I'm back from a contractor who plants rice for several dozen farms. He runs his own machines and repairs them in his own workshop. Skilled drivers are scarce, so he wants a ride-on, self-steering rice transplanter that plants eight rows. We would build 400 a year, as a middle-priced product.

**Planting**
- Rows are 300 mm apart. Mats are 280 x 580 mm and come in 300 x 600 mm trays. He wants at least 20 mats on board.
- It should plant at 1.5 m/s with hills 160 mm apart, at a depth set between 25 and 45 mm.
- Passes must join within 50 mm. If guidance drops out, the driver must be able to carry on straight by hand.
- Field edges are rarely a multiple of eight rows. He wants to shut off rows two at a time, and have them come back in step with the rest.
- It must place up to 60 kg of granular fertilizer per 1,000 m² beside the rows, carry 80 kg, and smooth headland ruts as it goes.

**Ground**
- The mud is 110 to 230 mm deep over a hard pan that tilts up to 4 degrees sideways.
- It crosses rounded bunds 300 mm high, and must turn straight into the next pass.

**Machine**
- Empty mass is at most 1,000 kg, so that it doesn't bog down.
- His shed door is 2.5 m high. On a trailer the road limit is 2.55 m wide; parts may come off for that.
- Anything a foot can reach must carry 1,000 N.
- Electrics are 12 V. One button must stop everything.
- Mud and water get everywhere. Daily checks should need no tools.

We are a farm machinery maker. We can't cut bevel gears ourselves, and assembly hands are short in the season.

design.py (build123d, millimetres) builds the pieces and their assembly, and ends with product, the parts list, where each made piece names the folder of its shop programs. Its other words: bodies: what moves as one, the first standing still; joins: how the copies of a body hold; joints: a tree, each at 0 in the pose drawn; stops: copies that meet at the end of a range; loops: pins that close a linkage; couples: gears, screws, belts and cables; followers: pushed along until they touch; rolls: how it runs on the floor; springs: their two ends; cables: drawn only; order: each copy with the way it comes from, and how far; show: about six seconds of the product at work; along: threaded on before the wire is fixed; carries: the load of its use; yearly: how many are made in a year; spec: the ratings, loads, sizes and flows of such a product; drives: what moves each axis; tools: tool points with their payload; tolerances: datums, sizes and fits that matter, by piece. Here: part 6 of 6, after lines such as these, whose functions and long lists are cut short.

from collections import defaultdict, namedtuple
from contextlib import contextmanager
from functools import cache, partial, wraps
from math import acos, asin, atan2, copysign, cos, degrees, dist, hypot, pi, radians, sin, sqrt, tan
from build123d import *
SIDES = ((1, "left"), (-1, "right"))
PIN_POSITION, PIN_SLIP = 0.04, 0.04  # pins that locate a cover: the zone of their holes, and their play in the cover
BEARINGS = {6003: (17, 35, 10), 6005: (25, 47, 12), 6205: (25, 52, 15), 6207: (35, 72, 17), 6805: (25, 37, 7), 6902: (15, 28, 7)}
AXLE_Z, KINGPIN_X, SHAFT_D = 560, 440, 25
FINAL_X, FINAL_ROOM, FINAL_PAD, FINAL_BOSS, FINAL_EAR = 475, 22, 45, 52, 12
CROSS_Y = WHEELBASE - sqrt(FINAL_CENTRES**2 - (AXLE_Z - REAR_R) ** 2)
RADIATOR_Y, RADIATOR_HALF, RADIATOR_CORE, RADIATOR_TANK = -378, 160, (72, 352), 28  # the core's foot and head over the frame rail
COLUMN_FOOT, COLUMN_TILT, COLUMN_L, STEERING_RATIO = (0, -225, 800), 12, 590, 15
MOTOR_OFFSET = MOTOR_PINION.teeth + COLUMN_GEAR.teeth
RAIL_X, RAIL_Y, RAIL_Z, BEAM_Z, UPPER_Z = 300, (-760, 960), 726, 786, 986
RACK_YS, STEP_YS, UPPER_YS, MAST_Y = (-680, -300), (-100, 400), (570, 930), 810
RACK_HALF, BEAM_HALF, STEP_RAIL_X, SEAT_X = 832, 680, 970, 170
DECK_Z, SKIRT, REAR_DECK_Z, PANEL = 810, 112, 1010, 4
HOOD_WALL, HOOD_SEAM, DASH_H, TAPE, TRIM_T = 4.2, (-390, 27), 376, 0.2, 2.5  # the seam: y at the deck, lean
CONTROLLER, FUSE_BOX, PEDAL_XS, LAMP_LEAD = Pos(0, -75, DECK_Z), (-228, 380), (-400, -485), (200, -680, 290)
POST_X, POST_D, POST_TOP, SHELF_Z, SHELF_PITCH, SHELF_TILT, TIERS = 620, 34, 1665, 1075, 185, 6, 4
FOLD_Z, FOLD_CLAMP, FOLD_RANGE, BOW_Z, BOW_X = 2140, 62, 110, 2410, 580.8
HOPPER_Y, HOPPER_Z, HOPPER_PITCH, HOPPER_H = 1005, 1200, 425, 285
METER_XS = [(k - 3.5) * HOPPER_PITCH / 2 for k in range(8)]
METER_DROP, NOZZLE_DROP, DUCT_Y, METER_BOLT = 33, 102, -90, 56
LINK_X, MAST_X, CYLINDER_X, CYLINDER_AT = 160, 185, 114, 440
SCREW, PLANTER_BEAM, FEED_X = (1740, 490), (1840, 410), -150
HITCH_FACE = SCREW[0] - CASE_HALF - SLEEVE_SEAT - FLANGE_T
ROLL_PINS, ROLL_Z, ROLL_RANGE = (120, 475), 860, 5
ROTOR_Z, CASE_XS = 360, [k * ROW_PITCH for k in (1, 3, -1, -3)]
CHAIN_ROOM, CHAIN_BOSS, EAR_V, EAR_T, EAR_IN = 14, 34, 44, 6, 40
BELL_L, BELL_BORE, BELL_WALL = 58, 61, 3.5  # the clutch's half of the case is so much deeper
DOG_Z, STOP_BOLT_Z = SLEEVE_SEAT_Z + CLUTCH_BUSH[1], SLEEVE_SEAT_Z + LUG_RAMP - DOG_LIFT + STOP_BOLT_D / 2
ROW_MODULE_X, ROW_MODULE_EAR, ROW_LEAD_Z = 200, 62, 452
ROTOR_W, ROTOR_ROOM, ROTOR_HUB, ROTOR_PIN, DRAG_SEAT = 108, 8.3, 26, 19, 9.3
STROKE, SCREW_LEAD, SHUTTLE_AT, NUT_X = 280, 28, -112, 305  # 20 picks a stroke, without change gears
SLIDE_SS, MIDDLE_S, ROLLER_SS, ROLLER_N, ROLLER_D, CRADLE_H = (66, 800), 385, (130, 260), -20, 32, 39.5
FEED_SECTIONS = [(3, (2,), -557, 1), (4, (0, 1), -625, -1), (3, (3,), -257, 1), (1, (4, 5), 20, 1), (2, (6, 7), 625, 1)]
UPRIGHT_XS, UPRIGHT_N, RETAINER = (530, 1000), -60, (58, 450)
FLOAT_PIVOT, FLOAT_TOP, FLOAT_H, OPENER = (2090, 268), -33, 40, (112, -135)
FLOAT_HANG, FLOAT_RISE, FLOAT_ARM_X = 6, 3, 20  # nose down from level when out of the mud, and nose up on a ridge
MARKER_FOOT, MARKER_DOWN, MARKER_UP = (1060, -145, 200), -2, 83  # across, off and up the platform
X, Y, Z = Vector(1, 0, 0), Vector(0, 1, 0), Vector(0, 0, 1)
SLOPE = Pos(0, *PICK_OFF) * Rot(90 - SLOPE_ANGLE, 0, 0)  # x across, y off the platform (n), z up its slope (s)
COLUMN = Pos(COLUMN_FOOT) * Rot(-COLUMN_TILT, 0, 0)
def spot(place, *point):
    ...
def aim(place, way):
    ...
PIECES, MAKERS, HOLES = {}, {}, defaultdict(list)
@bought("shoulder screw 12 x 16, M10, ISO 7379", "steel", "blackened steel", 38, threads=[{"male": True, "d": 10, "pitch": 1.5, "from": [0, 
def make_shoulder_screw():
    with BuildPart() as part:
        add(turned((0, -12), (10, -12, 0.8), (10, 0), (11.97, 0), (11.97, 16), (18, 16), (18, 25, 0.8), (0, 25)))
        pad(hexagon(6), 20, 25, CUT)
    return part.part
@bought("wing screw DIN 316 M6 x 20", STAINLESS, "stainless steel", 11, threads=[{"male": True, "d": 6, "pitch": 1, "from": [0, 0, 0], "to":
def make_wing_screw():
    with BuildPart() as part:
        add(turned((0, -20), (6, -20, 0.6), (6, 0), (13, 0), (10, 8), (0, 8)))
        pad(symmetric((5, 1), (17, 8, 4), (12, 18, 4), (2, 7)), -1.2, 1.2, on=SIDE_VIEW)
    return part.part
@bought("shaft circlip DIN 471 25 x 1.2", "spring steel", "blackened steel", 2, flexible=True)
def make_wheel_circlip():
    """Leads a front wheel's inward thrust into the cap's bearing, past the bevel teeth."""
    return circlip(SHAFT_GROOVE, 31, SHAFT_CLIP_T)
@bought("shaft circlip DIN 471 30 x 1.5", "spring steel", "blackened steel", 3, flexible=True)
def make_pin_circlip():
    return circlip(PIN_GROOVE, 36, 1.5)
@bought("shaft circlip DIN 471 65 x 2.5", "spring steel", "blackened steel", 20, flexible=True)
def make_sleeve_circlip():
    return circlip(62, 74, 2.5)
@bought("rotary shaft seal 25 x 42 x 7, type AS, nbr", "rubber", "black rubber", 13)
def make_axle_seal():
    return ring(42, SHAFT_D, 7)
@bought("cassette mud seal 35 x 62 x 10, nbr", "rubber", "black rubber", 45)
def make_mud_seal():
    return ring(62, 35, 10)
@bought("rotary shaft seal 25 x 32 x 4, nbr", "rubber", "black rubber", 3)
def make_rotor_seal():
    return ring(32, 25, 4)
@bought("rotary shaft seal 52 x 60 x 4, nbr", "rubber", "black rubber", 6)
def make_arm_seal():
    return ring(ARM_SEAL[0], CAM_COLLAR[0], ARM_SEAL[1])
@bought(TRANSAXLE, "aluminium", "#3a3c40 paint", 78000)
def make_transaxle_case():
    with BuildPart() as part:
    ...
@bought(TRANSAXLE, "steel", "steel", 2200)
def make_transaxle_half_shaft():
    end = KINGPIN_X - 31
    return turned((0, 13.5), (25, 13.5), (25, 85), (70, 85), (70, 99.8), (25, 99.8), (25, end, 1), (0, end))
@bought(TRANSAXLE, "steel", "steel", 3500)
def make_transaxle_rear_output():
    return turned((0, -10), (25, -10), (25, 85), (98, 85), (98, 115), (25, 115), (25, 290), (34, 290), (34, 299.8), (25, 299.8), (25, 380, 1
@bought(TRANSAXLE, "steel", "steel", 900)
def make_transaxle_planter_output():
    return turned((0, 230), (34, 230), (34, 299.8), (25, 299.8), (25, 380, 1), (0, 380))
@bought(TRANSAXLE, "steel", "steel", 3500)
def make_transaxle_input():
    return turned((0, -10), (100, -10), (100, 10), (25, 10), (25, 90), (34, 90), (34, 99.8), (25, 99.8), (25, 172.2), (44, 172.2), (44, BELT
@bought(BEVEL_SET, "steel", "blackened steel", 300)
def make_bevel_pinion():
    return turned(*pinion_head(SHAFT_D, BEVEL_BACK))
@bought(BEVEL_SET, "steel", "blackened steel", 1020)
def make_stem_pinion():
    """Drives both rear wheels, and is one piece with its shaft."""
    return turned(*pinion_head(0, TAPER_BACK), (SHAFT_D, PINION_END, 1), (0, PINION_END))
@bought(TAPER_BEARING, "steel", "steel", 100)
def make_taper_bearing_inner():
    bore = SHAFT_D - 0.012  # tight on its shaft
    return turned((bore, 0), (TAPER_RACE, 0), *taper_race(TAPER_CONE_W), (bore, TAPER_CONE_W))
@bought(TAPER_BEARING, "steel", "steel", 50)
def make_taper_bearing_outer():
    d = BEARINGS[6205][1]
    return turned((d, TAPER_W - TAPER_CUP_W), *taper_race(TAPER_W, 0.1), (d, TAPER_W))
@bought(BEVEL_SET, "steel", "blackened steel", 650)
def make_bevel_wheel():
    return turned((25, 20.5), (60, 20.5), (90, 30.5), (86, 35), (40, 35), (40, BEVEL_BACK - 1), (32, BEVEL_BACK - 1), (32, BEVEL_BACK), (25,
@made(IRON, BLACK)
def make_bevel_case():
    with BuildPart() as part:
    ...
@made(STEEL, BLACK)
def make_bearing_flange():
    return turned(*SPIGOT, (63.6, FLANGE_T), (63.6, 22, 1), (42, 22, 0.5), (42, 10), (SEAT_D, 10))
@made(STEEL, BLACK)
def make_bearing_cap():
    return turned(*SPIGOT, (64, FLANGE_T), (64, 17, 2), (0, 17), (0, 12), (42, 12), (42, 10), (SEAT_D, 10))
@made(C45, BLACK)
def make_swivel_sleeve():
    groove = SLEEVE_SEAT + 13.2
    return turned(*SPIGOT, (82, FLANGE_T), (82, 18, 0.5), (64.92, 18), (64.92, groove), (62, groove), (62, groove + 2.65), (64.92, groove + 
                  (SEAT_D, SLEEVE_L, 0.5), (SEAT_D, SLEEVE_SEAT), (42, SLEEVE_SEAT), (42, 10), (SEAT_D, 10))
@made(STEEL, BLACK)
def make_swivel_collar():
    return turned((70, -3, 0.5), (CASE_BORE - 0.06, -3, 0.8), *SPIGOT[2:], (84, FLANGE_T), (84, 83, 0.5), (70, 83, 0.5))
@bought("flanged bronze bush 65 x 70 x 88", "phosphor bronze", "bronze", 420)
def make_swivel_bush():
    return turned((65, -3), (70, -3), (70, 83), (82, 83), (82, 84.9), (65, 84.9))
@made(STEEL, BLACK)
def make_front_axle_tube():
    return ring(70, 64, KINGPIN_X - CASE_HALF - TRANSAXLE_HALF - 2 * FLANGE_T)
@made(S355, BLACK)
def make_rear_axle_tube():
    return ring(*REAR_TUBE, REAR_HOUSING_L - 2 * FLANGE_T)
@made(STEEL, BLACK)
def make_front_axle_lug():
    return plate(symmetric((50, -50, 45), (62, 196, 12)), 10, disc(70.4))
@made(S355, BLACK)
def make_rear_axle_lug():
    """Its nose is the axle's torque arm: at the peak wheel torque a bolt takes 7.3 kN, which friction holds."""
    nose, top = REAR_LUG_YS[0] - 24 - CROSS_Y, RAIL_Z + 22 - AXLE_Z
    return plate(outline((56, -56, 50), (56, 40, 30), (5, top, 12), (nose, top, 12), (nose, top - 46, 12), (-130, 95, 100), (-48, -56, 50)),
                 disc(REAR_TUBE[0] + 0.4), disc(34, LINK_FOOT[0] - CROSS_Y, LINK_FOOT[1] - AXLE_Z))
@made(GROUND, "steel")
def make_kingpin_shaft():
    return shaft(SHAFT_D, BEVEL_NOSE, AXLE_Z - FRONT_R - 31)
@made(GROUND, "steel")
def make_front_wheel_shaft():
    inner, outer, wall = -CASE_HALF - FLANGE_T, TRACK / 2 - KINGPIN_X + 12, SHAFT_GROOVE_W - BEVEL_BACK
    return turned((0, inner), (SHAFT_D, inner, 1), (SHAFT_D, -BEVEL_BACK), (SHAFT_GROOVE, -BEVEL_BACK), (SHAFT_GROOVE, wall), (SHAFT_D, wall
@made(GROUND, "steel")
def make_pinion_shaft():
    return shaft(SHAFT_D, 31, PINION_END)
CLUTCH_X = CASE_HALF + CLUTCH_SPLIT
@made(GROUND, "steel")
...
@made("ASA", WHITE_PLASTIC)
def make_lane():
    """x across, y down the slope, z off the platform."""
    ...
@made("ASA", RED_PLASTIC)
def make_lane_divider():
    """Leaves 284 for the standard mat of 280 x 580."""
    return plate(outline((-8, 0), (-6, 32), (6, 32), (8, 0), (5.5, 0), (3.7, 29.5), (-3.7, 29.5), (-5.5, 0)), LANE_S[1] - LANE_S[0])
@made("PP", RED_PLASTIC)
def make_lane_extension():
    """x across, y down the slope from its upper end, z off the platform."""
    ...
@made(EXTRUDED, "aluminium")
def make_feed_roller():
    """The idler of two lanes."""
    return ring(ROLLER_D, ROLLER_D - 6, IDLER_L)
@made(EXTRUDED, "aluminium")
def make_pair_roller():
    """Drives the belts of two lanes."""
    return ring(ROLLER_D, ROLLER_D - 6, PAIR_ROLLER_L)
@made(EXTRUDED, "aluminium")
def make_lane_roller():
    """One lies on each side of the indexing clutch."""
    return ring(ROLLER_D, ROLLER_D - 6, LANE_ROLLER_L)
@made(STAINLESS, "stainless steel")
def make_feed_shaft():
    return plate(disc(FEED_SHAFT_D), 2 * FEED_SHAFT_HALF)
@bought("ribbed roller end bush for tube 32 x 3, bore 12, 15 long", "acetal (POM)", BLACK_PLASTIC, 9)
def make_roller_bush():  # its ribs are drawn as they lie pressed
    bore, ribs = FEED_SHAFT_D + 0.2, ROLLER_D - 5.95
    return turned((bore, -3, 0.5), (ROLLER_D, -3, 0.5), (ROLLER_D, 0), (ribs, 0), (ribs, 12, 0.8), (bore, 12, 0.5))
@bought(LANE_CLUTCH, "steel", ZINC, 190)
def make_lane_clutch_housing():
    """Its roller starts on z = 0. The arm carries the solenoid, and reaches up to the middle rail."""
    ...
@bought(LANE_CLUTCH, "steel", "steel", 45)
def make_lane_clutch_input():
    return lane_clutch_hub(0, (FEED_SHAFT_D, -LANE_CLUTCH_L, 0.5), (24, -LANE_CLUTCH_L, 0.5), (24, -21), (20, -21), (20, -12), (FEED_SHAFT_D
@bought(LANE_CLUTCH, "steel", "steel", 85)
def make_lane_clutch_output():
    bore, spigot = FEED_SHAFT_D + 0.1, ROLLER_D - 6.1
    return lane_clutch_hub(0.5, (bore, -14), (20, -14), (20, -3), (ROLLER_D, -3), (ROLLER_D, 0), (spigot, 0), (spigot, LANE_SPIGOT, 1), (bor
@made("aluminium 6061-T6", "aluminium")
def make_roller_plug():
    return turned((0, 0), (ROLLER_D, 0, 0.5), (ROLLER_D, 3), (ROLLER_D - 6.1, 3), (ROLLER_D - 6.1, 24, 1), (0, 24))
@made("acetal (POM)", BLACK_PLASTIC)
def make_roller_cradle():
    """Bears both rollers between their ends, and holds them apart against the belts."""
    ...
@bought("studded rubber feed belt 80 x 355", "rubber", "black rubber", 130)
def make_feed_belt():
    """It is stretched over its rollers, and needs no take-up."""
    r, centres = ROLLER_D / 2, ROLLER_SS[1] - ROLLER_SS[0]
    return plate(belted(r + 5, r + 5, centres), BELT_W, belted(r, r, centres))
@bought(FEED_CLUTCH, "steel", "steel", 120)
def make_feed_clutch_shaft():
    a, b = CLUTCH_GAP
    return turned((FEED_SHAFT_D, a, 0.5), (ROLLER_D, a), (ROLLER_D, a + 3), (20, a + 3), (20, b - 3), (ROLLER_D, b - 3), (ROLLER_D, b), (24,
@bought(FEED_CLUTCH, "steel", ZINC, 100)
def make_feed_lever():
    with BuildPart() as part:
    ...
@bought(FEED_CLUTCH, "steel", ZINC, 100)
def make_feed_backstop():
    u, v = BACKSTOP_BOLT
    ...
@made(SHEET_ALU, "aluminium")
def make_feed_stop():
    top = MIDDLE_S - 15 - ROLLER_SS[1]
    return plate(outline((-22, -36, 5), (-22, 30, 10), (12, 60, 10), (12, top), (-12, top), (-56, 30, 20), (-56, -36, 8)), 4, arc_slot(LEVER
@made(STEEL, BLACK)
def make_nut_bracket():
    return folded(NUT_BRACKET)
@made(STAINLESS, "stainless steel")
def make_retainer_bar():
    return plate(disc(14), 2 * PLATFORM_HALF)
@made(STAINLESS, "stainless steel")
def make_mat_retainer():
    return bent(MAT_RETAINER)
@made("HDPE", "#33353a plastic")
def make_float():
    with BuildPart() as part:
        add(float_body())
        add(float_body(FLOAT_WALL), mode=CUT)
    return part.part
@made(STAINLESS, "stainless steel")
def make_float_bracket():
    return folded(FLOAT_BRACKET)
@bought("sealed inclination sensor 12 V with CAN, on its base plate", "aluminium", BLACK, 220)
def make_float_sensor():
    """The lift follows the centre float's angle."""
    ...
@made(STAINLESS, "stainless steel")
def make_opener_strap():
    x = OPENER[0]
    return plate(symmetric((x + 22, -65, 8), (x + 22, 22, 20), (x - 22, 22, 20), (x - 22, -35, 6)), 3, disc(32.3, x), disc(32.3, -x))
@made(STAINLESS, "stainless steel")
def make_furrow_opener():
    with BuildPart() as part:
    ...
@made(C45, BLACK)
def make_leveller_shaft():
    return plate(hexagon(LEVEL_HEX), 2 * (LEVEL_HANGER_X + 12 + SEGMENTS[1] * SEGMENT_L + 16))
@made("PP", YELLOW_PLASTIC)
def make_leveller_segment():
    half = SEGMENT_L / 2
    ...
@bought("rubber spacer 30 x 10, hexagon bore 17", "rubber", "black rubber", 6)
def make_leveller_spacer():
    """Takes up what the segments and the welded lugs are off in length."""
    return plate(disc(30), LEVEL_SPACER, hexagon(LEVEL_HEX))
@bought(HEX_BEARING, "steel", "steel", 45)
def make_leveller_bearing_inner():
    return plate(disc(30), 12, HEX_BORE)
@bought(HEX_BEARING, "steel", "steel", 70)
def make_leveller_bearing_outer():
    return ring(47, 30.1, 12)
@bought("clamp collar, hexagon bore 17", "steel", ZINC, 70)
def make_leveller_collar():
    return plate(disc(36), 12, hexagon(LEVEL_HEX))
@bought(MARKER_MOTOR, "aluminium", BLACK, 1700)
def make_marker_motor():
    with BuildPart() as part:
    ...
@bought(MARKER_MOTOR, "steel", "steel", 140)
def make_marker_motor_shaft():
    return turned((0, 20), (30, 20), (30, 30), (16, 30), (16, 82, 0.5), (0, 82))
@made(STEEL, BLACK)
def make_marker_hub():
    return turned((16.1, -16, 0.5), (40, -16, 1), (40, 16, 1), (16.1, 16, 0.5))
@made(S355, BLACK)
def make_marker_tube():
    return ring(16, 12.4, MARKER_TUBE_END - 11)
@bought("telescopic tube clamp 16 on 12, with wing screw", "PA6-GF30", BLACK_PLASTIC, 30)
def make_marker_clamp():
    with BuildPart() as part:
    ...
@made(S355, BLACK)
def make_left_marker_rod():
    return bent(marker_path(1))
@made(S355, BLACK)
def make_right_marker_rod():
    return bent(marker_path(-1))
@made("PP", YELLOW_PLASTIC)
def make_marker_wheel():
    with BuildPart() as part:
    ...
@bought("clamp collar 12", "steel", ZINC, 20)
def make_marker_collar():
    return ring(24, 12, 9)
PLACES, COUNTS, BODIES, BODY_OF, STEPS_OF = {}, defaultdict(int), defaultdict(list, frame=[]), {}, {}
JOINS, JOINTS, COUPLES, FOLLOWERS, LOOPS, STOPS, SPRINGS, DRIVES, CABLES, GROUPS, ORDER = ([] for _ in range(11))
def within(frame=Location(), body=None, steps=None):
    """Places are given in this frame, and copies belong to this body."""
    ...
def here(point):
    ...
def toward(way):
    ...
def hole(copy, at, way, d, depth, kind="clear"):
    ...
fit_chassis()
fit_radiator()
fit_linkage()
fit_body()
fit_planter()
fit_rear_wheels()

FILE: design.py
# ---------------------------------------------------------------- Cables and hoses

def cable(d, *route, finish="black rubber"):
    """Corners of its way, each as round as there is room for. A body's name stands before the corners that it carries."""
    body, corners = "frame", []
    for item in route:
        if isinstance(item, str):
            body = item
        else:
            corners.append((body, Vector(item)))
    runs = [b - a for (_, a), (_, b) in zip(corners, corners[1:])]
    turns = [0] + [tan(radians(a.get_angle(b)) / 2) for a, b in zip(runs, runs[1:])] + [0]
    through = [(*corners[0], runs[0])]
    for k, (body, p) in enumerate(corners[1:-1], 1):
        radius = min(12 * d, *[(runs[n].length - 2) / (turns[n] + turns[n + 1] + 1e-9) for n in (k - 1, k)])
        through += [(body, p + run.normalized() * radius * turns[k] * way, run) for run, way in ((runs[k - 1], -1), (runs[k], 1))][:1 + (turns[k] > 1e-6)]
    through.append((*corners[-1], runs[-1]))
    CABLES.append({"d": d, "finish": finish, "through": [[body, here(p), toward(run)] for body, p, run in through]})


def from_fuse(n, to_y):
    """From the nth way of the fuse box, down through the deck and along the right frame rail. The leads that run ahead lie in two rows."""
    ahead = to_y < 0
    row, k = divmod(n, 9) if ahead else (0, n)
    y, x, z = (298 + 9 * k + 45 * row, -196 - 8 * k, 752 - 11 * row) if ahead else (361 + 8 * n, -72 - 8 * n - 66 * (n > 11), 715)
    top, drop = 850 + 14 * row, 12 * row - SEAT_X - 2
    return [(FUSE_BOX[0] + 26, y, top), (drop, y, top), (drop, y, z), (x, 220 if ahead else 560, z), (x, to_y, z)]


def from_gland(n, to_y, plug=None):
    """From the plug behind the nth gland, or from one at the far side of the board."""
    x = GLAND_XS[n]
    inside = [(*plug, BOARD_Z + 4), (*plug, 34), (x, -25, 32)] if plug else [(x, -8, BOARD_Z + 4), (x, -25, 30)]
    return [*[spot(CONTROLLER, *p) for p in (*inside, (x, -46, 30))], (x, to_y, DECK_Z + 30)]


def lay_cables():
    battery = [[(s * 83.5, 320, 980), (s * 142, 320, 994), (s * 156, 320, 860), (s * 156, 320, 742)] for s, _ in SIDES]
    cable(9, *battery[0], (225, 240, 742), (225, -170, 742), (150, -265, 850), (0, -320, 935), (0, -415, 935))  # earth
    cable(9, *battery[1], (-170, 240, 742), (-170, -170, 742), (-130, -265, 850), (-130, -344, 850), finish="red rubber")  # starter and alternator
    for (s, _), finish in zip(SIDES, ("black rubber", "red rubber")):
        y = 268 - 6 * s
        cable(6, (s * 75, 311.5, 980), (s * 75, y, 986), (-130, y, 930), (FUSE_BOX[0], 310 - 10 * s, 930), (FUSE_BOX[0], 310 - 10 * s, 880), finish=finish)
    cable(8, *from_fuse(0, -160), (-180, -160, 840), *from_gland(0, -160)[::-1])
    cable(4, *from_fuse(11, -172), (-175, -172, 741), (-175, -172, 840), *from_gland(0, -172, (-27, 27))[::-1])  # the CAN pair of that lead
    cable(5, *from_fuse(9, -148), (-158, -148, 741), (-158, -148, 840), *from_gland(6, -148, (18, -22))[::-1])  # the relays' coils
    dash = DECK_Z + DASH_H - 37
    for n, at, plug in ((1, STOP_AT, None), (5, PLANTER_LEVER_AT, (38, 27)), (7, LEVER_AT, (33, 27))):
        cable(5, *from_gland(n, -150, plug), (GLAND_XS[n], -150, 880), (at[0], -105, 945), (at[0], -105, 1020), (*at, 1080), (*at, dash))
    cable(5, *from_fuse(10, -165), (-130, -165, 900), (-130, -165, 1020), (KEY_AT[0], KEY_AT[1] - 5, 1090), (KEY_AT[0], KEY_AT[1] - 5, dash))  # key: main and lamp relays
    (a, b), y = (at[0] for at in (KEY_AT, PLANTER_LEVER_AT)), KEY_AT[1] + 6
    cable(4, (a, y, dash), (a, y, 1120), (a / 2, -100, 1100), (b / 2, -100, 1100), (b, y, 1120), (b, y, dash))  # its start contact, on to J4 with the lever's lead
    cable(6, (FUSE_BOX[0] + 26, 406, 850), (-152, 406, 850), (-152, 440, 830), (-152, 440, 745), (136, 440, 745), (136, 360, 700), (136, 200, 700))  # speed servo and side clutch valves
    socket = [spot(PLACES["Cylinder barrel-1"], 100, y, 0) for y in (120, 40)]
    cable(5, (FUSE_BOX[0] + 26, 415, 865), (-160, 415, 865), (-160, 490, 850), (-160, 490, 745), (90, 490, 745), (90, 590, 715), (90, 845, 715), (90, 880, 790), "cylinder", *socket)  # lift stroke
    pedals = [(x, -205) for x in (PEDAL_XS[0] + 10, PEDAL_XS[0] - 10, PEDAL_XS[1])]
    cable(5, *from_gland(2, -175, (21, 27)), (-250, -190, 860), (-250, -190, 782), (*pedals[0], 782), (*pedals[0], DECK_Z))
    cable(5, (*pedals[1], DECK_Z), (*pedals[1], 782), (*pedals[2], 782), (*pedals[2], DECK_Z))
    for at in pedals:
        hole("Deck-1", (*at, DECK_Z), -Z, 9, PANEL)
    cable(7, *from_gland(3, -152), (10, -152, 720), (-160, -110, 710), (-160, 110, 710))  # valve block
    cable(4, *from_gland(4, -148, (27, 27)), (30, -148, 790), (30, -170, 790))  # steering angle
    cable(7, *from_fuse(1, -215), (-150, -290, 900), (65, -300, 900), spot(COLUMN, MOTOR_OFFSET, -28.5, 85))
    cable(7, *from_fuse(2, -225), (-160, -305, 880), (60, -315, 870), (60, -350, 870))  # start, stop solenoid and charge lamp
    fan_z = RAIL_Z + 40 + sum(RADIATOR_CORE) / 2
    cable(6, *from_fuse(8, -195), (-260, -195, 850), (-183, -215, fan_z), (-183, RADIATOR_Y + 45, fan_z))  # radiator fan
    cable(4, (-120, 480, REAR_DECK_Z), (-120, 480, 930), (FUSE_BOX[0], 430, 930), (FUSE_BOX[0], 430, 880))  # seat switch
    hole("Rear body-1", (-120, 480, REAR_DECK_Z), -Z, 9, PANEL)
    cable(4, (FUSE_BOX[0], 593, 915), (FUSE_BOX[0], 455, 915), (FUSE_BOX[0], 455, 880))  # fuel level
    for (s, side), n in zip(SIDES, (3, 4)):
        lamp, out = Vector(s * LAMP_LEAD[0], LAMP_LEAD[1], LAMP_LEAD[2] + DECK_Z), aim(trim_place(CHEEK_PULL, s), Z)
        cable(4, *from_fuse(n, -190), (-180, -185, 1095), (s * 100, -430, 1095), lamp - out * 50, lamp - out * 10, lamp + out * 7)
        for shell in ("Hood-1", f"{side.capitalize()} cheek-1"):
            hole(shell, lamp + out * 12, -out, 8, 18)
    outward = {n: [*from_fuse(n, y + 60), (-262, y, 786), (x + 40, y, 786), (x, y - 25, 750)] for n, x, y in ((5, -555, -236), (6, -563, -228), (7, -571, -220))}
    cable(4, *outward[5], (-555, -610, 750), (-555, -610, 650), (-555, RACK_YS[0] + 25, 650))  # work lamp
    cable(5, *outward[6], (-563, -470, 750), (-596, -510, 780), (-596, -510, 935))  # radio
    cable(5, (-575, -470, 1095), (-575, -470, 1205), (-575, -215, 1205), *[spot(PLACES["Tablet-1"], -50, 40, z) for z in (-40, 17)])
    y = RACK_YS[0] + 22
    cable(6, *outward[7], (-571, -600, 750), (-POST_X, y + 10, 780), (-POST_X, y, 950), (-POST_X, y, 1560), (-594, y, 1630), (-594, y, 2020), (-545, y + 25, 2090), "bow", (-545, y + 25, 2200),
          (-BOW_X, y, 2305), (-370, y, BOW_Z), (-250, y, BOW_Z), (-200, y, BOW_Z + 52), (-160, -700, BOW_Z + 52), (-111, -700, BOW_Z + 52))  # antenna
    cable(6, *from_fuse(12, 850), (-234, 1075, 930), (-300, 1075, 1040), (-740, 1075, 1040), (-790, 1025, 1050), (-836, 1025, 1050))  # meter motor
    cable(7, *from_fuse(13, 850), (-242, 1075, 930), (-200, 1075, 1040), (880, 1075, 1040), (930, 960, 1045), (1000, 960, 1045), (1000, 960, 1092))  # blower
    sensor = [spot(PLACES["Float sensor-1"], -40, -60, z) for z in (90, 24)]
    for n, end in ((8, ["planter", (-103, 1600, 700), (-103, 1640, 470), (-103, 1720, 375), (-103, 1800, 350), "float 1", *sensor]),
                   (9, ["hitch", (260, 1530, 720), "roll actuator", (260, HITCH_FACE + 8, 740), (260, HITCH_FACE + 8, ROLL_Z - 61)]),
                   *[(n, ["planter", spot(SLOPE, -100, -150, 420), *[spot(SLOPE, s * MARKER_FOOT[0], UPRIGHT_N - 43, MARKER_FOOT[2] + up) for up in (210, 140)]]) for n, s in ((10, 1), (11, -1))]):
        x = -72 - 8 * n
        cable(6, *from_fuse(n, 842), (x, 842, 900), (x, 905, 900), "lift", (x, 1030, 845), (x, 1300, 765), "hitch", (x, 1490, 705), *end)


def lay_row_leads():
    """To the row module; from it to the stop solenoids, and in a slack loop to the platform, where the lead runs on from clutch to clutch."""
    y, z, over = PLANTER_BEAM[0], ROW_LEAD_Z, UPRIGHT_XS[0] - 40
    outlet, x, port = Vector(FUSE_BOX[0] + 16, FUSE_BOX[1] + 92, 850), -128, ROW_MODULE_X - 36
    cable(6, outlet, outlet + Y * 30, (-175, 502, 800), (-175, 502, 727), (x, 560, 727), (x, 842, 727), (x, 842, 900), (x, 905, 900), "lift", (x, 1030, 845), (x, 1300, 765), "hitch", (x, 1490, 705),
          "planter", (-94, 1600, 715), (-100, 1780, 575), (-100, y + 46, z), (port, y + 46, z), (port, y + 24, z))  # supply and CAN
    for k, (case, port, back) in enumerate(zip(CASE_XS, (36, 36, -18, 0), (-50, 46, 54, 62)), 1):
        x, port = case - STOP_BOLT_Z, ROW_MODULE_X + port
        run = [(port, y + copysign(24, back), z), (port, y + back, z)]
        if abs(x) > over:  # it crosses the beam inside the upright
            run += [(copysign(over, x), y + back, z), (copysign(over, x), y - 55, z), (x, y - 55, z)]
        elif back > 0:
            run += [(x, y + back, z), (x, y - 55, z)]
        cable(5, "planter", *run, *[spot(PLACES[f"Stop solenoid-{k}"], 0, -SOLENOID_D / 2 - out, SOLENOID_L - 12) for out in (30, 0)])
    coils, s = sorted(start - 15 * way + SHUTTLE_AT for _, _, start, way in FEED_SECTIONS), ROLLER_SS[1] + 42
    with within(SLOPE):
        for a, b in zip(coils, coils[1:]):
            cable(4, "shuttle", (a + 12, ROLLER_N + 10, s), (b - 12, ROLLER_N + 10, s))
    cable(6, "planter", (ROW_MODULE_X, y, BRACE_FOOT[1] + 30), (ROW_MODULE_X, y, 525), (coils[3] - SHUTTLE_AT, y, 525), "shuttle", (coils[3], y - 20, 545),
          *[spot(SLOPE, coils[3], ROLLER_N - out, s) for out in (50, 14)])

def lay_hoses():
    barrel = PLACES["Cylinder barrel-1"]
    cable(13, (-150, 260, 660), (-150, 380, 660), (CYLINDER_X, 540, 660), (CYLINDER_X, 800, 690), (CYLINDER_X, 860, 770), "cylinder", spot(barrel, 55, 115, 0), spot(barrel, 55, 40, 0))
    for (s, _), x in zip(SIDES, (-170, -186)):
        cable(8, (x, 260, 635), (x, 420, 635), (s * CLUTCH_X, 640, 610), (s * CLUTCH_X, 800, AXLE_Z), (s * CLUTCH_X, CROSS_Y - 52, AXLE_Z))  # side clutch
    for z in (645, 675):
        cable(11, (-160, 110, z), (-160, COLUMN_FOOT[1], z), (-50, COLUMN_FOOT[1], z))  # steering booster
    cable(10, (236, 593, 765), (236, 520, 765), (240, 460, 745), (240, -170, 745), (200, -250, 850), (125, -295, 890), (125, -350, 890))  # fuel
    low, high = (RAIL_Z + 40 + z + k * RADIATOR_TANK / 2 for z, k in zip(RADIATOR_CORE, (-1, 1)))
    cable(26, (-212, -500, high), (-138, -500, 1060))  # coolant
    cable(22, (-212, -440, low), (-160, -440, low))
    openers = sorted((x + s * OPENER[0], f"float {k}") for k, x in enumerate(CASE_XS, 2) for s, _ in SIDES)
    hanging, z = Pos(0, *FLOAT_PIVOT) * Rot(FLOAT_HANG, 0, 0), HOPPER_Z - NOZZLE_DROP
    for meter, (x, body), lane in zip(METER_XS, openers, (-945, -788, -420, -240, 240, 420, 788, 945)):
        low = x if any(0 < case - lane < CHAIN_BOSS + BELL_L for case in CASE_XS) else lane  # it passes beside a clutch's bell
        cable(25, (meter, HOPPER_Y + 70, z), (meter, 1350, z), (lane, 1470, 950), "planter", (lane, 1540, 400), (low, 1750, 350), body,
              *[spot(hanging, x, OPENER[1], FLOAT_TOP + up) for up in (124, 30)], finish="#c9ccd0 plastic")  # with slack for the lowest lift at full roll


lay_cables()
lay_row_leads()
lay_hoses()


def from_the_frame_out(joints, body="frame"):
    return [j for first in joints if first["on"] == body for j in (first, *from_the_frame_out(joints, first["moves"]))]


def pinned_half(joint_face, seat, pins):
    """A case half's pin holes are fine-bored in one set-up with its bearing seats, and lie within PIN_POSITION of their place."""
    holes = [[x, y, depth - 4] for x, y, _, depth in pins]
    return {"general": "ISO 2768-mK", "datums": [joint_face, seat, holes[0]], "features": [{"at": at, "size": "H7", "position": PIN_POSITION} for at in holes]}

def copies(name):
    piece = MAKERS[name]()
    return [where * piece for copy, where in PLACES.items() if copy.rpartition("-")[0] == name]


if __name__ == "__main__":
    assembly = Compound(children=[
        *copies("Transaxle case"),  # Transaxle case
        *copies("Transaxle half shaft"),  # Transaxle half shaft
        *copies("Transaxle rear output"),  # Transaxle rear output
        *copies("Transaxle input"),  # Transaxle input
        *copies("Transaxle planter output"),  # Transaxle planter output
        *copies("Propeller shaft"),  # Propeller shaft
        *copies("Spring pin 8x32"),  # Spring pin 8x32
        *copies("Cross shaft"),  # Cross shaft
        *copies("Bevel wheel"),  # Bevel wheel
        *copies("Spring pin 8x40"),  # Spring pin 8x40
        *copies("Bevel case"),  # Bevel case
        *copies("Swivel sleeve"),  # Swivel sleeve
        *copies("Taper bearing inner"),  # Taper bearing inner
        *copies("Taper bearing outer"),  # Taper bearing outer
        *copies("Stem pinion"),  # Stem pinion
        *copies("Bearing 6205 inner"),  # Bearing 6205 inner
        *copies("Bearing 6205 outer"),  # Bearing 6205 outer
        *copies("Pinion shaft"),  # Pinion shaft
        *copies("Bevel pinion"),  # Bevel pinion
        *copies("Bolt M8x25"),  # Bolt M8x25
        *copies("Clutch key"),  # Clutch key
        *copies("Side clutch housing"),  # Side clutch housing
        *copies("Side clutch input"),  # Side clutch input
        *copies("Side clutch output"),  # Side clutch output
        *copies("Side shaft"),  # Side shaft
        *copies("Rear axle tube"),  # Rear axle tube
        *copies("Rear axle lug"),  # Rear axle lug
        *copies("Bearing flange"),  # Bearing flange
        *copies("Bolt M8x20"),  # Bolt M8x20
        *copies("Final pinion"),  # Final pinion
        *copies("Spring pin 10x40"),  # Spring pin 10x40
        *copies("Final case"),  # Final case
        *copies("Spring pin 10x24"),  # Spring pin 10x24
        *copies("Bearing 6207 inner"),  # Bearing 6207 inner
        *copies("Bearing 6207 outer"),  # Bearing 6207 outer
        *copies("Rear wheel shaft"),  # Rear wheel shaft
        *copies("Wheel key"),  # Wheel key
        *copies("Final wheel"),  # Final wheel
        *copies("Final cover"),  # Final cover
        *copies("Mud seal"),  # Mud seal
        *copies("Dowel 8x24"),  # Dowel 8x24
        *copies("Front axle tube"),  # Front axle tube
        *copies("Front axle lug"),  # Front axle lug
        *copies("Bearing cap"),  # Bearing cap
        *copies("Swivel collar"),  # Swivel collar
        *copies("Swivel bush"),  # Swivel bush
        *copies("Sleeve circlip"),  # Sleeve circlip
        *copies("Kingpin shaft"),  # Kingpin shaft
        *copies("Axle seal"),  # Axle seal
        *copies("Front wheel shaft"),  # Front wheel shaft
        *copies("Wheel circlip"),  # Wheel circlip
        *copies("Front hub"),  # Front hub
        *copies("Front disc"),  # Front disc
        *copies("Front rim"),  # Front rim
        *copies("Front tyre"),  # Front tyre
        *copies("Spring pin 10x50"),  # Spring pin 10x50
        *copies("Steering arm"),  # Steering arm
        *copies("Bolt M8x35"),  # Bolt M8x35
        *copies("Rack beam"),  # Rack beam
        *copies("Frame rail"),  # Frame rail
        *copies("Step beam"),  # Step beam
        *copies("Short beam"),  # Short beam
        *copies("Engine bracket"),  # Engine bracket
        *copies("Upper post"),  # Upper post
        *copies("Upper beam"),  # Upper beam
        *copies("Floor bearer"),  # Floor bearer
        *copies("Walk bearer"),  # Walk bearer
        *copies("Landing bearer"),  # Landing bearer
        *copies("Hopper bearer"),  # Hopper bearer
        *copies("Hopper outrigger"),  # Hopper outrigger
        *copies("Seat rail"),  # Seat rail
        *copies("Mast plate"),  # Mast plate
        *copies("Crush sleeve 10x40"),  # Crush sleeve 10x40
        *copies("Bolt M10x50"),  # Bolt M10x50
        *copies("Crush sleeve 12x40"),  # Crush sleeve 12x40
        *copies("Bolt M12x50"),  # Bolt M12x50
        *copies("Crush sleeve 8x40"),  # Crush sleeve 8x40
        *copies("Bolt M8x50"),  # Bolt M8x50
        *copies("Engine mount"),  # Engine mount
        *copies("Bolt M10x16"),  # Bolt M10x16
        *copies("Engine"),  # Engine
        *copies("Engine pulley"),  # Engine pulley
        *copies("Drive belt"),  # Drive belt
        *copies("Fuel tank"),  # Fuel tank
        *copies("Crush sleeve 8x80"),  # Crush sleeve 8x80
        *copies("Bolt M8x100"),  # Bolt M8x100
        *copies("Lock nut M8"),  # Lock nut M8
        *copies("Steering gearbox"),  # Steering gearbox
        *copies("Pitman arm"),  # Pitman arm
        *copies("Steering input"),  # Steering input
        *copies("Bolt M10x65"),  # Bolt M10x65
        *copies("Lock nut M10"),  # Lock nut M10
        *copies("Tie rod"),  # Tie rod
        *copies("Shoulder screw"),  # Shoulder screw
        *copies("Thin nut M10"),  # Thin nut M10
        *copies("Radiator"),  # Radiator
        *copies("Hanger bearing"),  # Hanger bearing
        *copies("Pivot tube"),  # Pivot tube
        *copies("Lower link"),  # Lower link
        *copies("Long pivot tube"),  # Long pivot tube
        *copies("Short pivot tube"),  # Short pivot tube
        *copies("Grease nipple"),  # Grease nipple
        *copies("Front yoke"),  # Front yoke
        *copies("Cardan cross"),  # Cardan cross
        *copies("Cardan shaft"),  # Cardan shaft
        *copies("Rear yoke"),  # Rear yoke
        *copies("Upper link"),  # Upper link
        *copies("Cylinder barrel"),  # Cylinder barrel
        *copies("Cylinder rod"),  # Cylinder rod
        *copies("Pivot pin"),  # Pivot pin
        *copies("Pin shims"),  # Pin shims
        *copies("Pin circlip"),  # Pin circlip
        *copies("Cylinder pin"),  # Cylinder pin
        *copies("Rod foot"),  # Rod foot
        *copies("Centre pole"),  # Centre pole
        *copies("Crush sleeve 6x40"),  # Crush sleeve 6x40
        *copies("Bolt M6x55"),  # Bolt M6x55
        *copies("Lock nut M6"),  # Lock nut M6
        *copies("Step rail"),  # Step rail
        *copies("Handrail"),  # Handrail
        *copies("Boarding step"),  # Boarding step
        *copies("Tread"),  # Tread
        *copies("Step stub"),  # Step stub
        *copies("Step riser"),  # Step riser
        *copies("Rail plug"),  # Rail plug
        *copies("Lower step"),  # Lower step
        *copies("Screw 6.3x13"),  # Screw 6.3x13
        *copies("Upper step"),  # Upper step
        *copies("Deck"),  # Deck
        *copies("Floor mat"),  # Floor mat
        *copies("Screw 4.8x16"),  # Screw 4.8x16
        *copies("Pedal"),  # Pedal
        *copies("Screw 6.3x19"),  # Screw 6.3x19
        *copies("Battery"),  # Battery
        *copies("Battery strap"),  # Battery strap
        *copies("Screw 6.3x16"),  # Screw 6.3x16
        *copies("Fuse box"),  # Fuse box
        *copies("Rivet nut M5"),  # Rivet nut M5
        *copies("Bolt M5x16"),  # Bolt M5x16
        *copies("Rear body"),  # Rear body
        *copies("Seat"),  # Seat
        *copies("Bolt M8x60"),  # Bolt M8x60
        *copies("Battery cover"),  # Battery cover
        *copies("Rivet nut M6"),  # Rivet nut M6
        *copies("Wing screw"),  # Wing screw
        *copies("Motor plate"),  # Motor plate
        *copies("Steering motor"),  # Steering motor
        *copies("Steering motor shaft"),  # Steering motor shaft
        *copies("Motor pinion"),  # Motor pinion
        *copies("Spring pin 4x24"),  # Spring pin 4x24
        *copies("Bolt M8x16"),  # Bolt M8x16
        *copies("Column gear"),  # Column gear
        *copies("Spring pin 5x30"),  # Spring pin 5x30
        *copies("Steering column"),  # Steering column
        *copies("Spring pin 5x22"),  # Spring pin 5x22
        *copies("Jacket post"),  # Jacket post
        *copies("Jacket flange"),  # Jacket flange
        *copies("Column jacket"),  # Column jacket
        *copies("Column bush"),  # Column bush
        *copies("Controller case"),  # Controller case
        *copies("Controller board"),  # Controller board
        *copies("Screw 2.9x9.5"),  # Screw 2.9x9.5
        *copies("Controller lid"),  # Controller lid
        *copies("Screw 2.9x13"),  # Screw 2.9x13
        *copies("Rear cover"),  # Rear cover
        *copies("Dash panel"),  # Dash panel
        *copies("Shift lever"),  # Shift lever
        *copies("Panel nut"),  # Panel nut
        *copies("Planter lever"),  # Planter lever
        *copies("Key switch"),  # Key switch
        *copies("Stop button"),  # Stop button
        *copies("Hood"),  # Hood
        *copies("Visor"),  # Visor
        *copies("Left cheek"),  # Left cheek
        *copies("Left headlamp"),  # Left headlamp
        *copies("Left vent frame"),  # Left vent frame
        *copies("Left grille"),  # Left grille
        *copies("Right cheek"),  # Right cheek
        *copies("Right headlamp"),  # Right headlamp
        *copies("Right vent frame"),  # Right vent frame
        *copies("Right grille"),  # Right grille
        *copies("Steering wheel"),  # Steering wheel
        *copies("Spring pin 5x40"),  # Spring pin 5x40
        *copies("Rack base"),  # Rack base
        *copies("Bolt M8x55"),  # Bolt M8x55
        *copies("Rack bar"),  # Rack bar
        *copies("Rack post"),  # Rack post
        *copies("Shelf arm"),  # Shelf arm
        *copies("Bolt M8x90"),  # Bolt M8x90
        *copies("Rack tie"),  # Rack tie
        *copies("Bolt M6x45"),  # Bolt M6x45
        *copies("Shelf"),  # Shelf
        *copies("Screw 4.8x13"),  # Screw 4.8x13
        *copies("Seedling scoop"),  # Seedling scoop
        *copies("Sighting rod"),  # Sighting rod
        *copies("Bolt M6x16"),  # Bolt M6x16
        *copies("Plumb pointer"),  # Plumb pointer
        *copies("Arch post"),  # Arch post
        *copies("Fold plate"),  # Fold plate
        *copies("Post plug"),  # Post plug
        *copies("Crush sleeve 8x20"),  # Crush sleeve 8x20
        *copies("Bolt M8x65"),  # Bolt M8x65
        *copies("Bow"),  # Bow
        *copies("Antenna plate"),  # Antenna plate
        *copies("Nut M8"),  # Nut M8
        *copies("Antenna"),  # Antenna
        *copies("Bolt M10x90"),  # Bolt M10x90
        *copies("Fold knob"),  # Fold knob
        *copies("Tablet arm"),  # Tablet arm
        *copies("Radio"),  # Radio
        *copies("Arm plug"),  # Arm plug
        *copies("Tablet"),  # Tablet
        *copies("Bolt M6x65"),  # Bolt M6x65
        *copies("Mirror stalk"),  # Mirror stalk
        *copies("Crush sleeve 6x20"),  # Crush sleeve 6x20
        *copies("Bolt M6x35"),  # Bolt M6x35
        *copies("Mirror"),  # Mirror
        *copies("Work lamp"),  # Work lamp
        *copies("Leg spacer"),  # Leg spacer
        *copies("Hopper tray"),  # Hopper tray
        *copies("Hopper leg"),  # Hopper leg
        *copies("Hopper"),  # Hopper
        *copies("Meter housing"),  # Meter housing
        *copies("Meter roller"),  # Meter roller
        *copies("Meter brush"),  # Meter brush
        *copies("Lock nut M5"),  # Lock nut M5
        *copies("Meter shaft"),  # Meter shaft
        *copies("Meter motor"),  # Meter motor
        *copies("Meter motor output"),  # Meter motor output
        *copies("Bolt M6x12"),  # Bolt M6x12
        *copies("Air duct"),  # Air duct
        *copies("Duct plug"),  # Duct plug
        *copies("Air nozzle"),  # Air nozzle
        *copies("Air jet"),  # Air jet
        *copies("Blower"),  # Blower
        *copies("Bolt M8x10"),  # Bolt M8x10
        *copies("Hopper lid"),  # Hopper lid
        *copies("Lid clip"),  # Lid clip
        *copies("Bolt M5x12"),  # Bolt M5x12
        *copies("Planter beam"),  # Planter beam
        *copies("Leveller case lug"),  # Leveller case lug
        *copies("Bevel case lug"),  # Bevel case lug
        *copies("Depth quadrant"),  # Depth quadrant
        *copies("Feed case lug"),  # Feed case lug
        *copies("Chain case lug"),  # Chain case lug
        *copies("Leveller lug"),  # Leveller lug
        *copies("Upright gusset"),  # Upright gusset
        *copies("Upright"),  # Upright
        *copies("Rail tab"),  # Rail tab
        *copies("Marker plate"),  # Marker plate
        *copies("Roll lug"),  # Roll lug
        *copies("Roll brace"),  # Roll brace
        *copies("Guard"),  # Guard
        *copies("Crush sleeve 6x50"),  # Crush sleeve 6x50
        *copies("Bolt M6x80"),  # Bolt M6x80
        *copies("Line shaft"),  # Line shaft
        *copies("Leveller case half"),  # Leveller case half
        *copies("Bearing 6005 inner"),  # Bearing 6005 inner
        *copies("Bearing 6005 outer"),  # Bearing 6005 outer
        *copies("Leveller bearing inner"),  # Leveller bearing inner
        *copies("Leveller bearing outer"),  # Leveller bearing outer
        *copies("Line sprocket"),  # Line sprocket
        *copies("Spring pin 5x32"),  # Spring pin 5x32
        *copies("Leveller sprocket"),  # Leveller sprocket
        *copies("Leveller chain"),  # Leveller chain
        *copies("Short tensioner"),  # Short tensioner
        *copies("Dowel 5x12"),  # Dowel 5x12
        *copies("Bolt M6x20"),  # Bolt M6x20
        *copies("Feed case half"),  # Feed case half
        *copies("Feed screw"),  # Feed screw
        *copies("Feed nut"),  # Feed nut
        *copies("Feed sprocket"),  # Feed sprocket
        *copies("Feed chain"),  # Feed chain
        *copies("Chain case half"),  # Chain case half
        *copies("Clutch case half"),  # Clutch case half
        *copies("Clutch dog"),  # Clutch dog
        *copies("Clutch sleeve"),  # Clutch sleeve
        *copies("Clutch sprocket"),  # Clutch sprocket
        *copies("Clutch bush"),  # Clutch bush
        *copies("Clutch spring"),  # Clutch spring
        *copies("Stop solenoid"),  # Stop solenoid
        *copies("Stop bolt"),  # Stop bolt
        *copies("Row module"),  # Row module
        *copies("Sun holder"),  # Sun holder
        *copies("Spring pin 4x16"),  # Spring pin 4x16
        *copies("Bearing 6003 inner"),  # Bearing 6003 inner
        *copies("Bearing 6003 outer"),  # Bearing 6003 outer
        *copies("Rotor shaft"),  # Rotor shaft
        *copies("Rotor sprocket"),  # Rotor sprocket
        *copies("Planting chain"),  # Planting chain
        *copies("Long tensioner"),  # Long tensioner
        *copies("Bolt M6x30"),  # Bolt M6x30
        *copies("Feed finger"),  # Feed finger
        *copies("Spring pin 5x45"),  # Spring pin 5x45
        *copies("Screw bracket"),  # Screw bracket
        *copies("Crush sleeve 8x30"),  # Crush sleeve 8x30
        *copies("Bolt M8x40"),  # Bolt M8x40
        *copies("Hitch plate"),  # Hitch plate
        *copies("Hitch cheek"),  # Hitch cheek
        *copies("Roll actuator"),  # Roll actuator
        *copies("Roll actuator rod"),  # Roll actuator rod
        *copies("Leveller shaft"),  # Leveller shaft
        *copies("Leveller spacer"),  # Leveller spacer
        *copies("Leveller segment"),  # Leveller segment
        *copies("Leveller hanger"),  # Leveller hanger
        *copies("Bolt M8x30"),  # Bolt M8x30
        *copies("Leveller collar"),  # Leveller collar
        *copies("Rock shaft"),  # Rock shaft
        *copies("Depth lever"),  # Depth lever
        *copies("Float hanger"),  # Float hanger
        *copies("Float arm"),  # Float arm
        *copies("Depth clamp"),  # Depth clamp
        *copies("Float"),  # Float
        *copies("Float bracket"),  # Float bracket
        *copies("Float sensor"),  # Float sensor
        *copies("Bolt M10x25"),  # Bolt M10x25
        *copies("Opener strap"),  # Opener strap
        *copies("Furrow opener"),  # Furrow opener
        *copies("Rail splice"),  # Rail splice
        *copies("Left pick off rail"),  # Left pick off rail
        *copies("Right pick off rail"),  # Right pick off rail
        *copies("Platform side"),  # Platform side
        *copies("Slide rail"),  # Slide rail
        *copies("Middle rail"),  # Middle rail
        *copies("Top rail"),  # Top rail
        *copies("Feed stop"),  # Feed stop
        *copies("Nut bracket"),  # Nut bracket
        *copies("Slide shoe"),  # Slide shoe
        *copies("Feed roller"),  # Feed roller
        *copies("Roller plug"),  # Roller plug
        *copies("Feed clutch shaft"),  # Feed clutch shaft
        *copies("Feed lever"),  # Feed lever
        *copies("Feed backstop"),  # Feed backstop
        *copies("Feed shaft"),  # Feed shaft
        *copies("Lane clutch housing"),  # Lane clutch housing
        *copies("Lane clutch input"),  # Lane clutch input
        *copies("Lane clutch output"),  # Lane clutch output
        *copies("Pair roller"),  # Pair roller
        *copies("Lane roller"),  # Lane roller
        *copies("Spring pin 4x8"),  # Spring pin 4x8
        *copies("Roller bush"),  # Roller bush
        *copies("Feed belt"),  # Feed belt
        *copies("Lane"),  # Lane
        *copies("Lane extension"),  # Lane extension
        *copies("Roller cradle"),  # Roller cradle
        *copies("Screw 4.8x19"),  # Screw 4.8x19
        *copies("Lane divider"),  # Lane divider
        *copies("Retainer bar"),  # Retainer bar
        *copies("Mat retainer"),  # Mat retainer
        *copies("Reflector"),  # Reflector
        *copies("Screw 4.8x50"),  # Screw 4.8x50
        *copies("Rotor case"),  # Rotor case
        *copies("Bearing 6805 inner"),  # Bearing 6805 inner
        *copies("Bearing 6805 outer"),  # Bearing 6805 outer
        *copies("Rotor seal"),  # Rotor seal
        *copies("Bearing 6902 inner"),  # Bearing 6902 inner
        *copies("Bearing 6902 outer"),  # Bearing 6902 outer
        *copies("Drag washer"),  # Drag washer
        *copies("Idler pin"),  # Idler pin
        *copies("Sun gear"),  # Sun gear
        *copies("Idler gear"),  # Idler gear
        *copies("Planet shaft"),  # Planet shaft
        *copies("Planet gear"),  # Planet gear
        *copies("Rotor cover"),  # Rotor cover
        *copies("Spring pin 3x10"),  # Spring pin 3x10
        *copies("Mirrored push cam"),  # Mirrored push cam
        *copies("Bolt M5x20"),  # Bolt M5x20
        *copies("Spring pin 6x28"),  # Spring pin 6x28
        *copies("Mirrored planting arm"),  # Mirrored planting arm
        *copies("Cocking slide"),  # Cocking slide
        *copies("Arm seal"),  # Arm seal
        *copies("Rod spring"),  # Rod spring
        *copies("Push rod"),  # Push rod
        *copies("Rod buffer"),  # Rod buffer
        *copies("Rod bush"),  # Rod bush
        *copies("Push fork"),  # Push fork
        *copies("Claw"),  # Claw
        *copies("Bolt M4x8"),  # Bolt M4x8
        *copies("Spring pin 5x24"),  # Spring pin 5x24
        *copies("Rising rod spring"),  # Rising rod spring
        *copies("Push cam"),  # Push cam
        *copies("Planting arm"),  # Planting arm
        *copies("Marker motor"),  # Marker motor
        *copies("Marker motor shaft"),  # Marker motor shaft
        *copies("Marker hub"),  # Marker hub
        *copies("Marker tube"),  # Marker tube
        *copies("Marker clamp"),  # Marker clamp
        *copies("Left marker rod"),  # Left marker rod
        *copies("Marker collar"),  # Marker collar
        *copies("Marker wheel"),  # Marker wheel
        *copies("Right marker rod"),  # Right marker rod
        *copies("Rear hub"),  # Rear hub
        *copies("Spoke plate"),  # Spoke plate
        *copies("Spoke"),  # Spoke
        *copies("Rear rim"),  # Rear rim
        *copies("Rear tyre"),  # Rear tyre
        *copies("Spring pin 12x60"),  # Spring pin 12x60
    ])

product = {
    "name": "Self-steering eight-row rice transplanter",
    "yearly": 400,
    "pieces": PIECES,
    "bodies": dict(BODIES),
    "joins": JOINS,
    "joints": from_the_frame_out(JOINTS),
    "stops": STOPS,
    "loops": LOOPS,
    "couples": COUPLES,
    "followers": FOLLOWERS,
    "springs": SPRINGS,
    "drives": DRIVES,
    "tools": [{"on": "Middle rail-1", "at": list(spot(SLOPE, 0, 0, MIDDLE_S)), "payload_kg": 100}],  # sixteen wet mats
    "rolls": {"along": [0, -1, 0], "driven_by": "left rear wheel",
              "wheels": [[f"{side} {end} wheel", f"{end.capitalize()} tyre-{k}"] for end in ("front", "rear") for k, (_, side) in enumerate(SIDES, 1)]},
    # Supply: a 12 V 45 Ah battery and the engine's 40 A alternator, through a 60 A fuse to the fuse box; 39 A while planting. Each lead carries plus and minus, and CAN where it ends at a driver.
    # The key switch works the main relay, behind which all three rails lie, and the lamp relay. With the key off nothing draws current, and the engine stops.
    # Rail 1, 12 V 19 A: controller 5 A (its own 5 V 0.1 A feeds the controls), radiator fan 7 A, lamps 3 A, radio and tablet 1.5 A, antenna, float and lift stroke sensors 0.5 A,
    # the engine's energise-to-run fuel solenoid 2 A behind the fuel relay, and the starter's solenoid behind the starter relay.
    # Rail 2, 12 V 54 A at most, behind the drive relay: steering motor 10 A, the transaxle's speed servo 5 A, roll actuator 5 A, marker motors 5 A each, meter motor 3.5 A, blower 12.5 A, row module 8 A.
    # Each of these has its driver and its encoder, tilt sensor or end switches built in, on CAN from J5; the blower has a relay. Cores of 1.5 mm2, 2.5 from 10 A.
    # The servo's driver sets speed, direction and hill spacing, and works the valves of the two side clutches.
    # The row module has two outputs for each pair of rows, which are chosen on the tablet: the stop solenoid, 3.3 A to pull in, one at a time, and 0.8 A to hold, with its position switch
    # on the same lead; and the lane clutches, 0.4 A each, on one lead of five cores. While a pair is stopped or started, the controller holds the rotors under 60 rpm.
    # Rail 3, 4.1 A of the controller's 5, through the stop button on J2: lift, lower, planting clutch and brake release valves, and the coils of the drive, blower, fuel and starter relays,
    # from Q1 to Q8 on J3. The button so stops the engine, drops rails 2 and 3, lets the servo spring to neutral and the brake spring on. The processor senses rail 3, and keeps all outputs
    # off until the key is turned to start with the shift lever in neutral. Shift lever, planter lever, start contact, pedals, steering angle and seat switch come in on J4.
    "cables": CABLES,
    "tolerances": {**dict.fromkeys(("Final case", "Final cover"), pinned_half([0, FINAL_EARS[0][1] + 10, 0], [BEARINGS[6207][1] / 2, 0, FINAL_ROOM + 8], FINAL_DOWELS)),
                   **dict.fromkeys(("Rotor case", "Rotor cover"), pinned_half([0, 30.5, 0], [PLANET_US[0] + BEARINGS[6902][1] / 2, 0, ROTOR_ROOM + 4], IDLER_SEATS[::-1]))},
    "order": GROUPS + ORDER,
    "carries": [{"on": [copy], "newtons": 1000} for copy in ("Seat-1", "Deck-1", "Tread-1", "Lower step-1", "Upper step-1")],
    "spec": {"grams": 900000, "volts": 12},
    "show": [
        {"move": {"planting": 720, "left rear wheel": 80, "meters": 320}, "seconds": 3.5, "steady": True},
        {"move": {"lift": 40, "right marker": 60, "steering": -25, "planter": 3}, "seconds": 2.5},
    ],
}
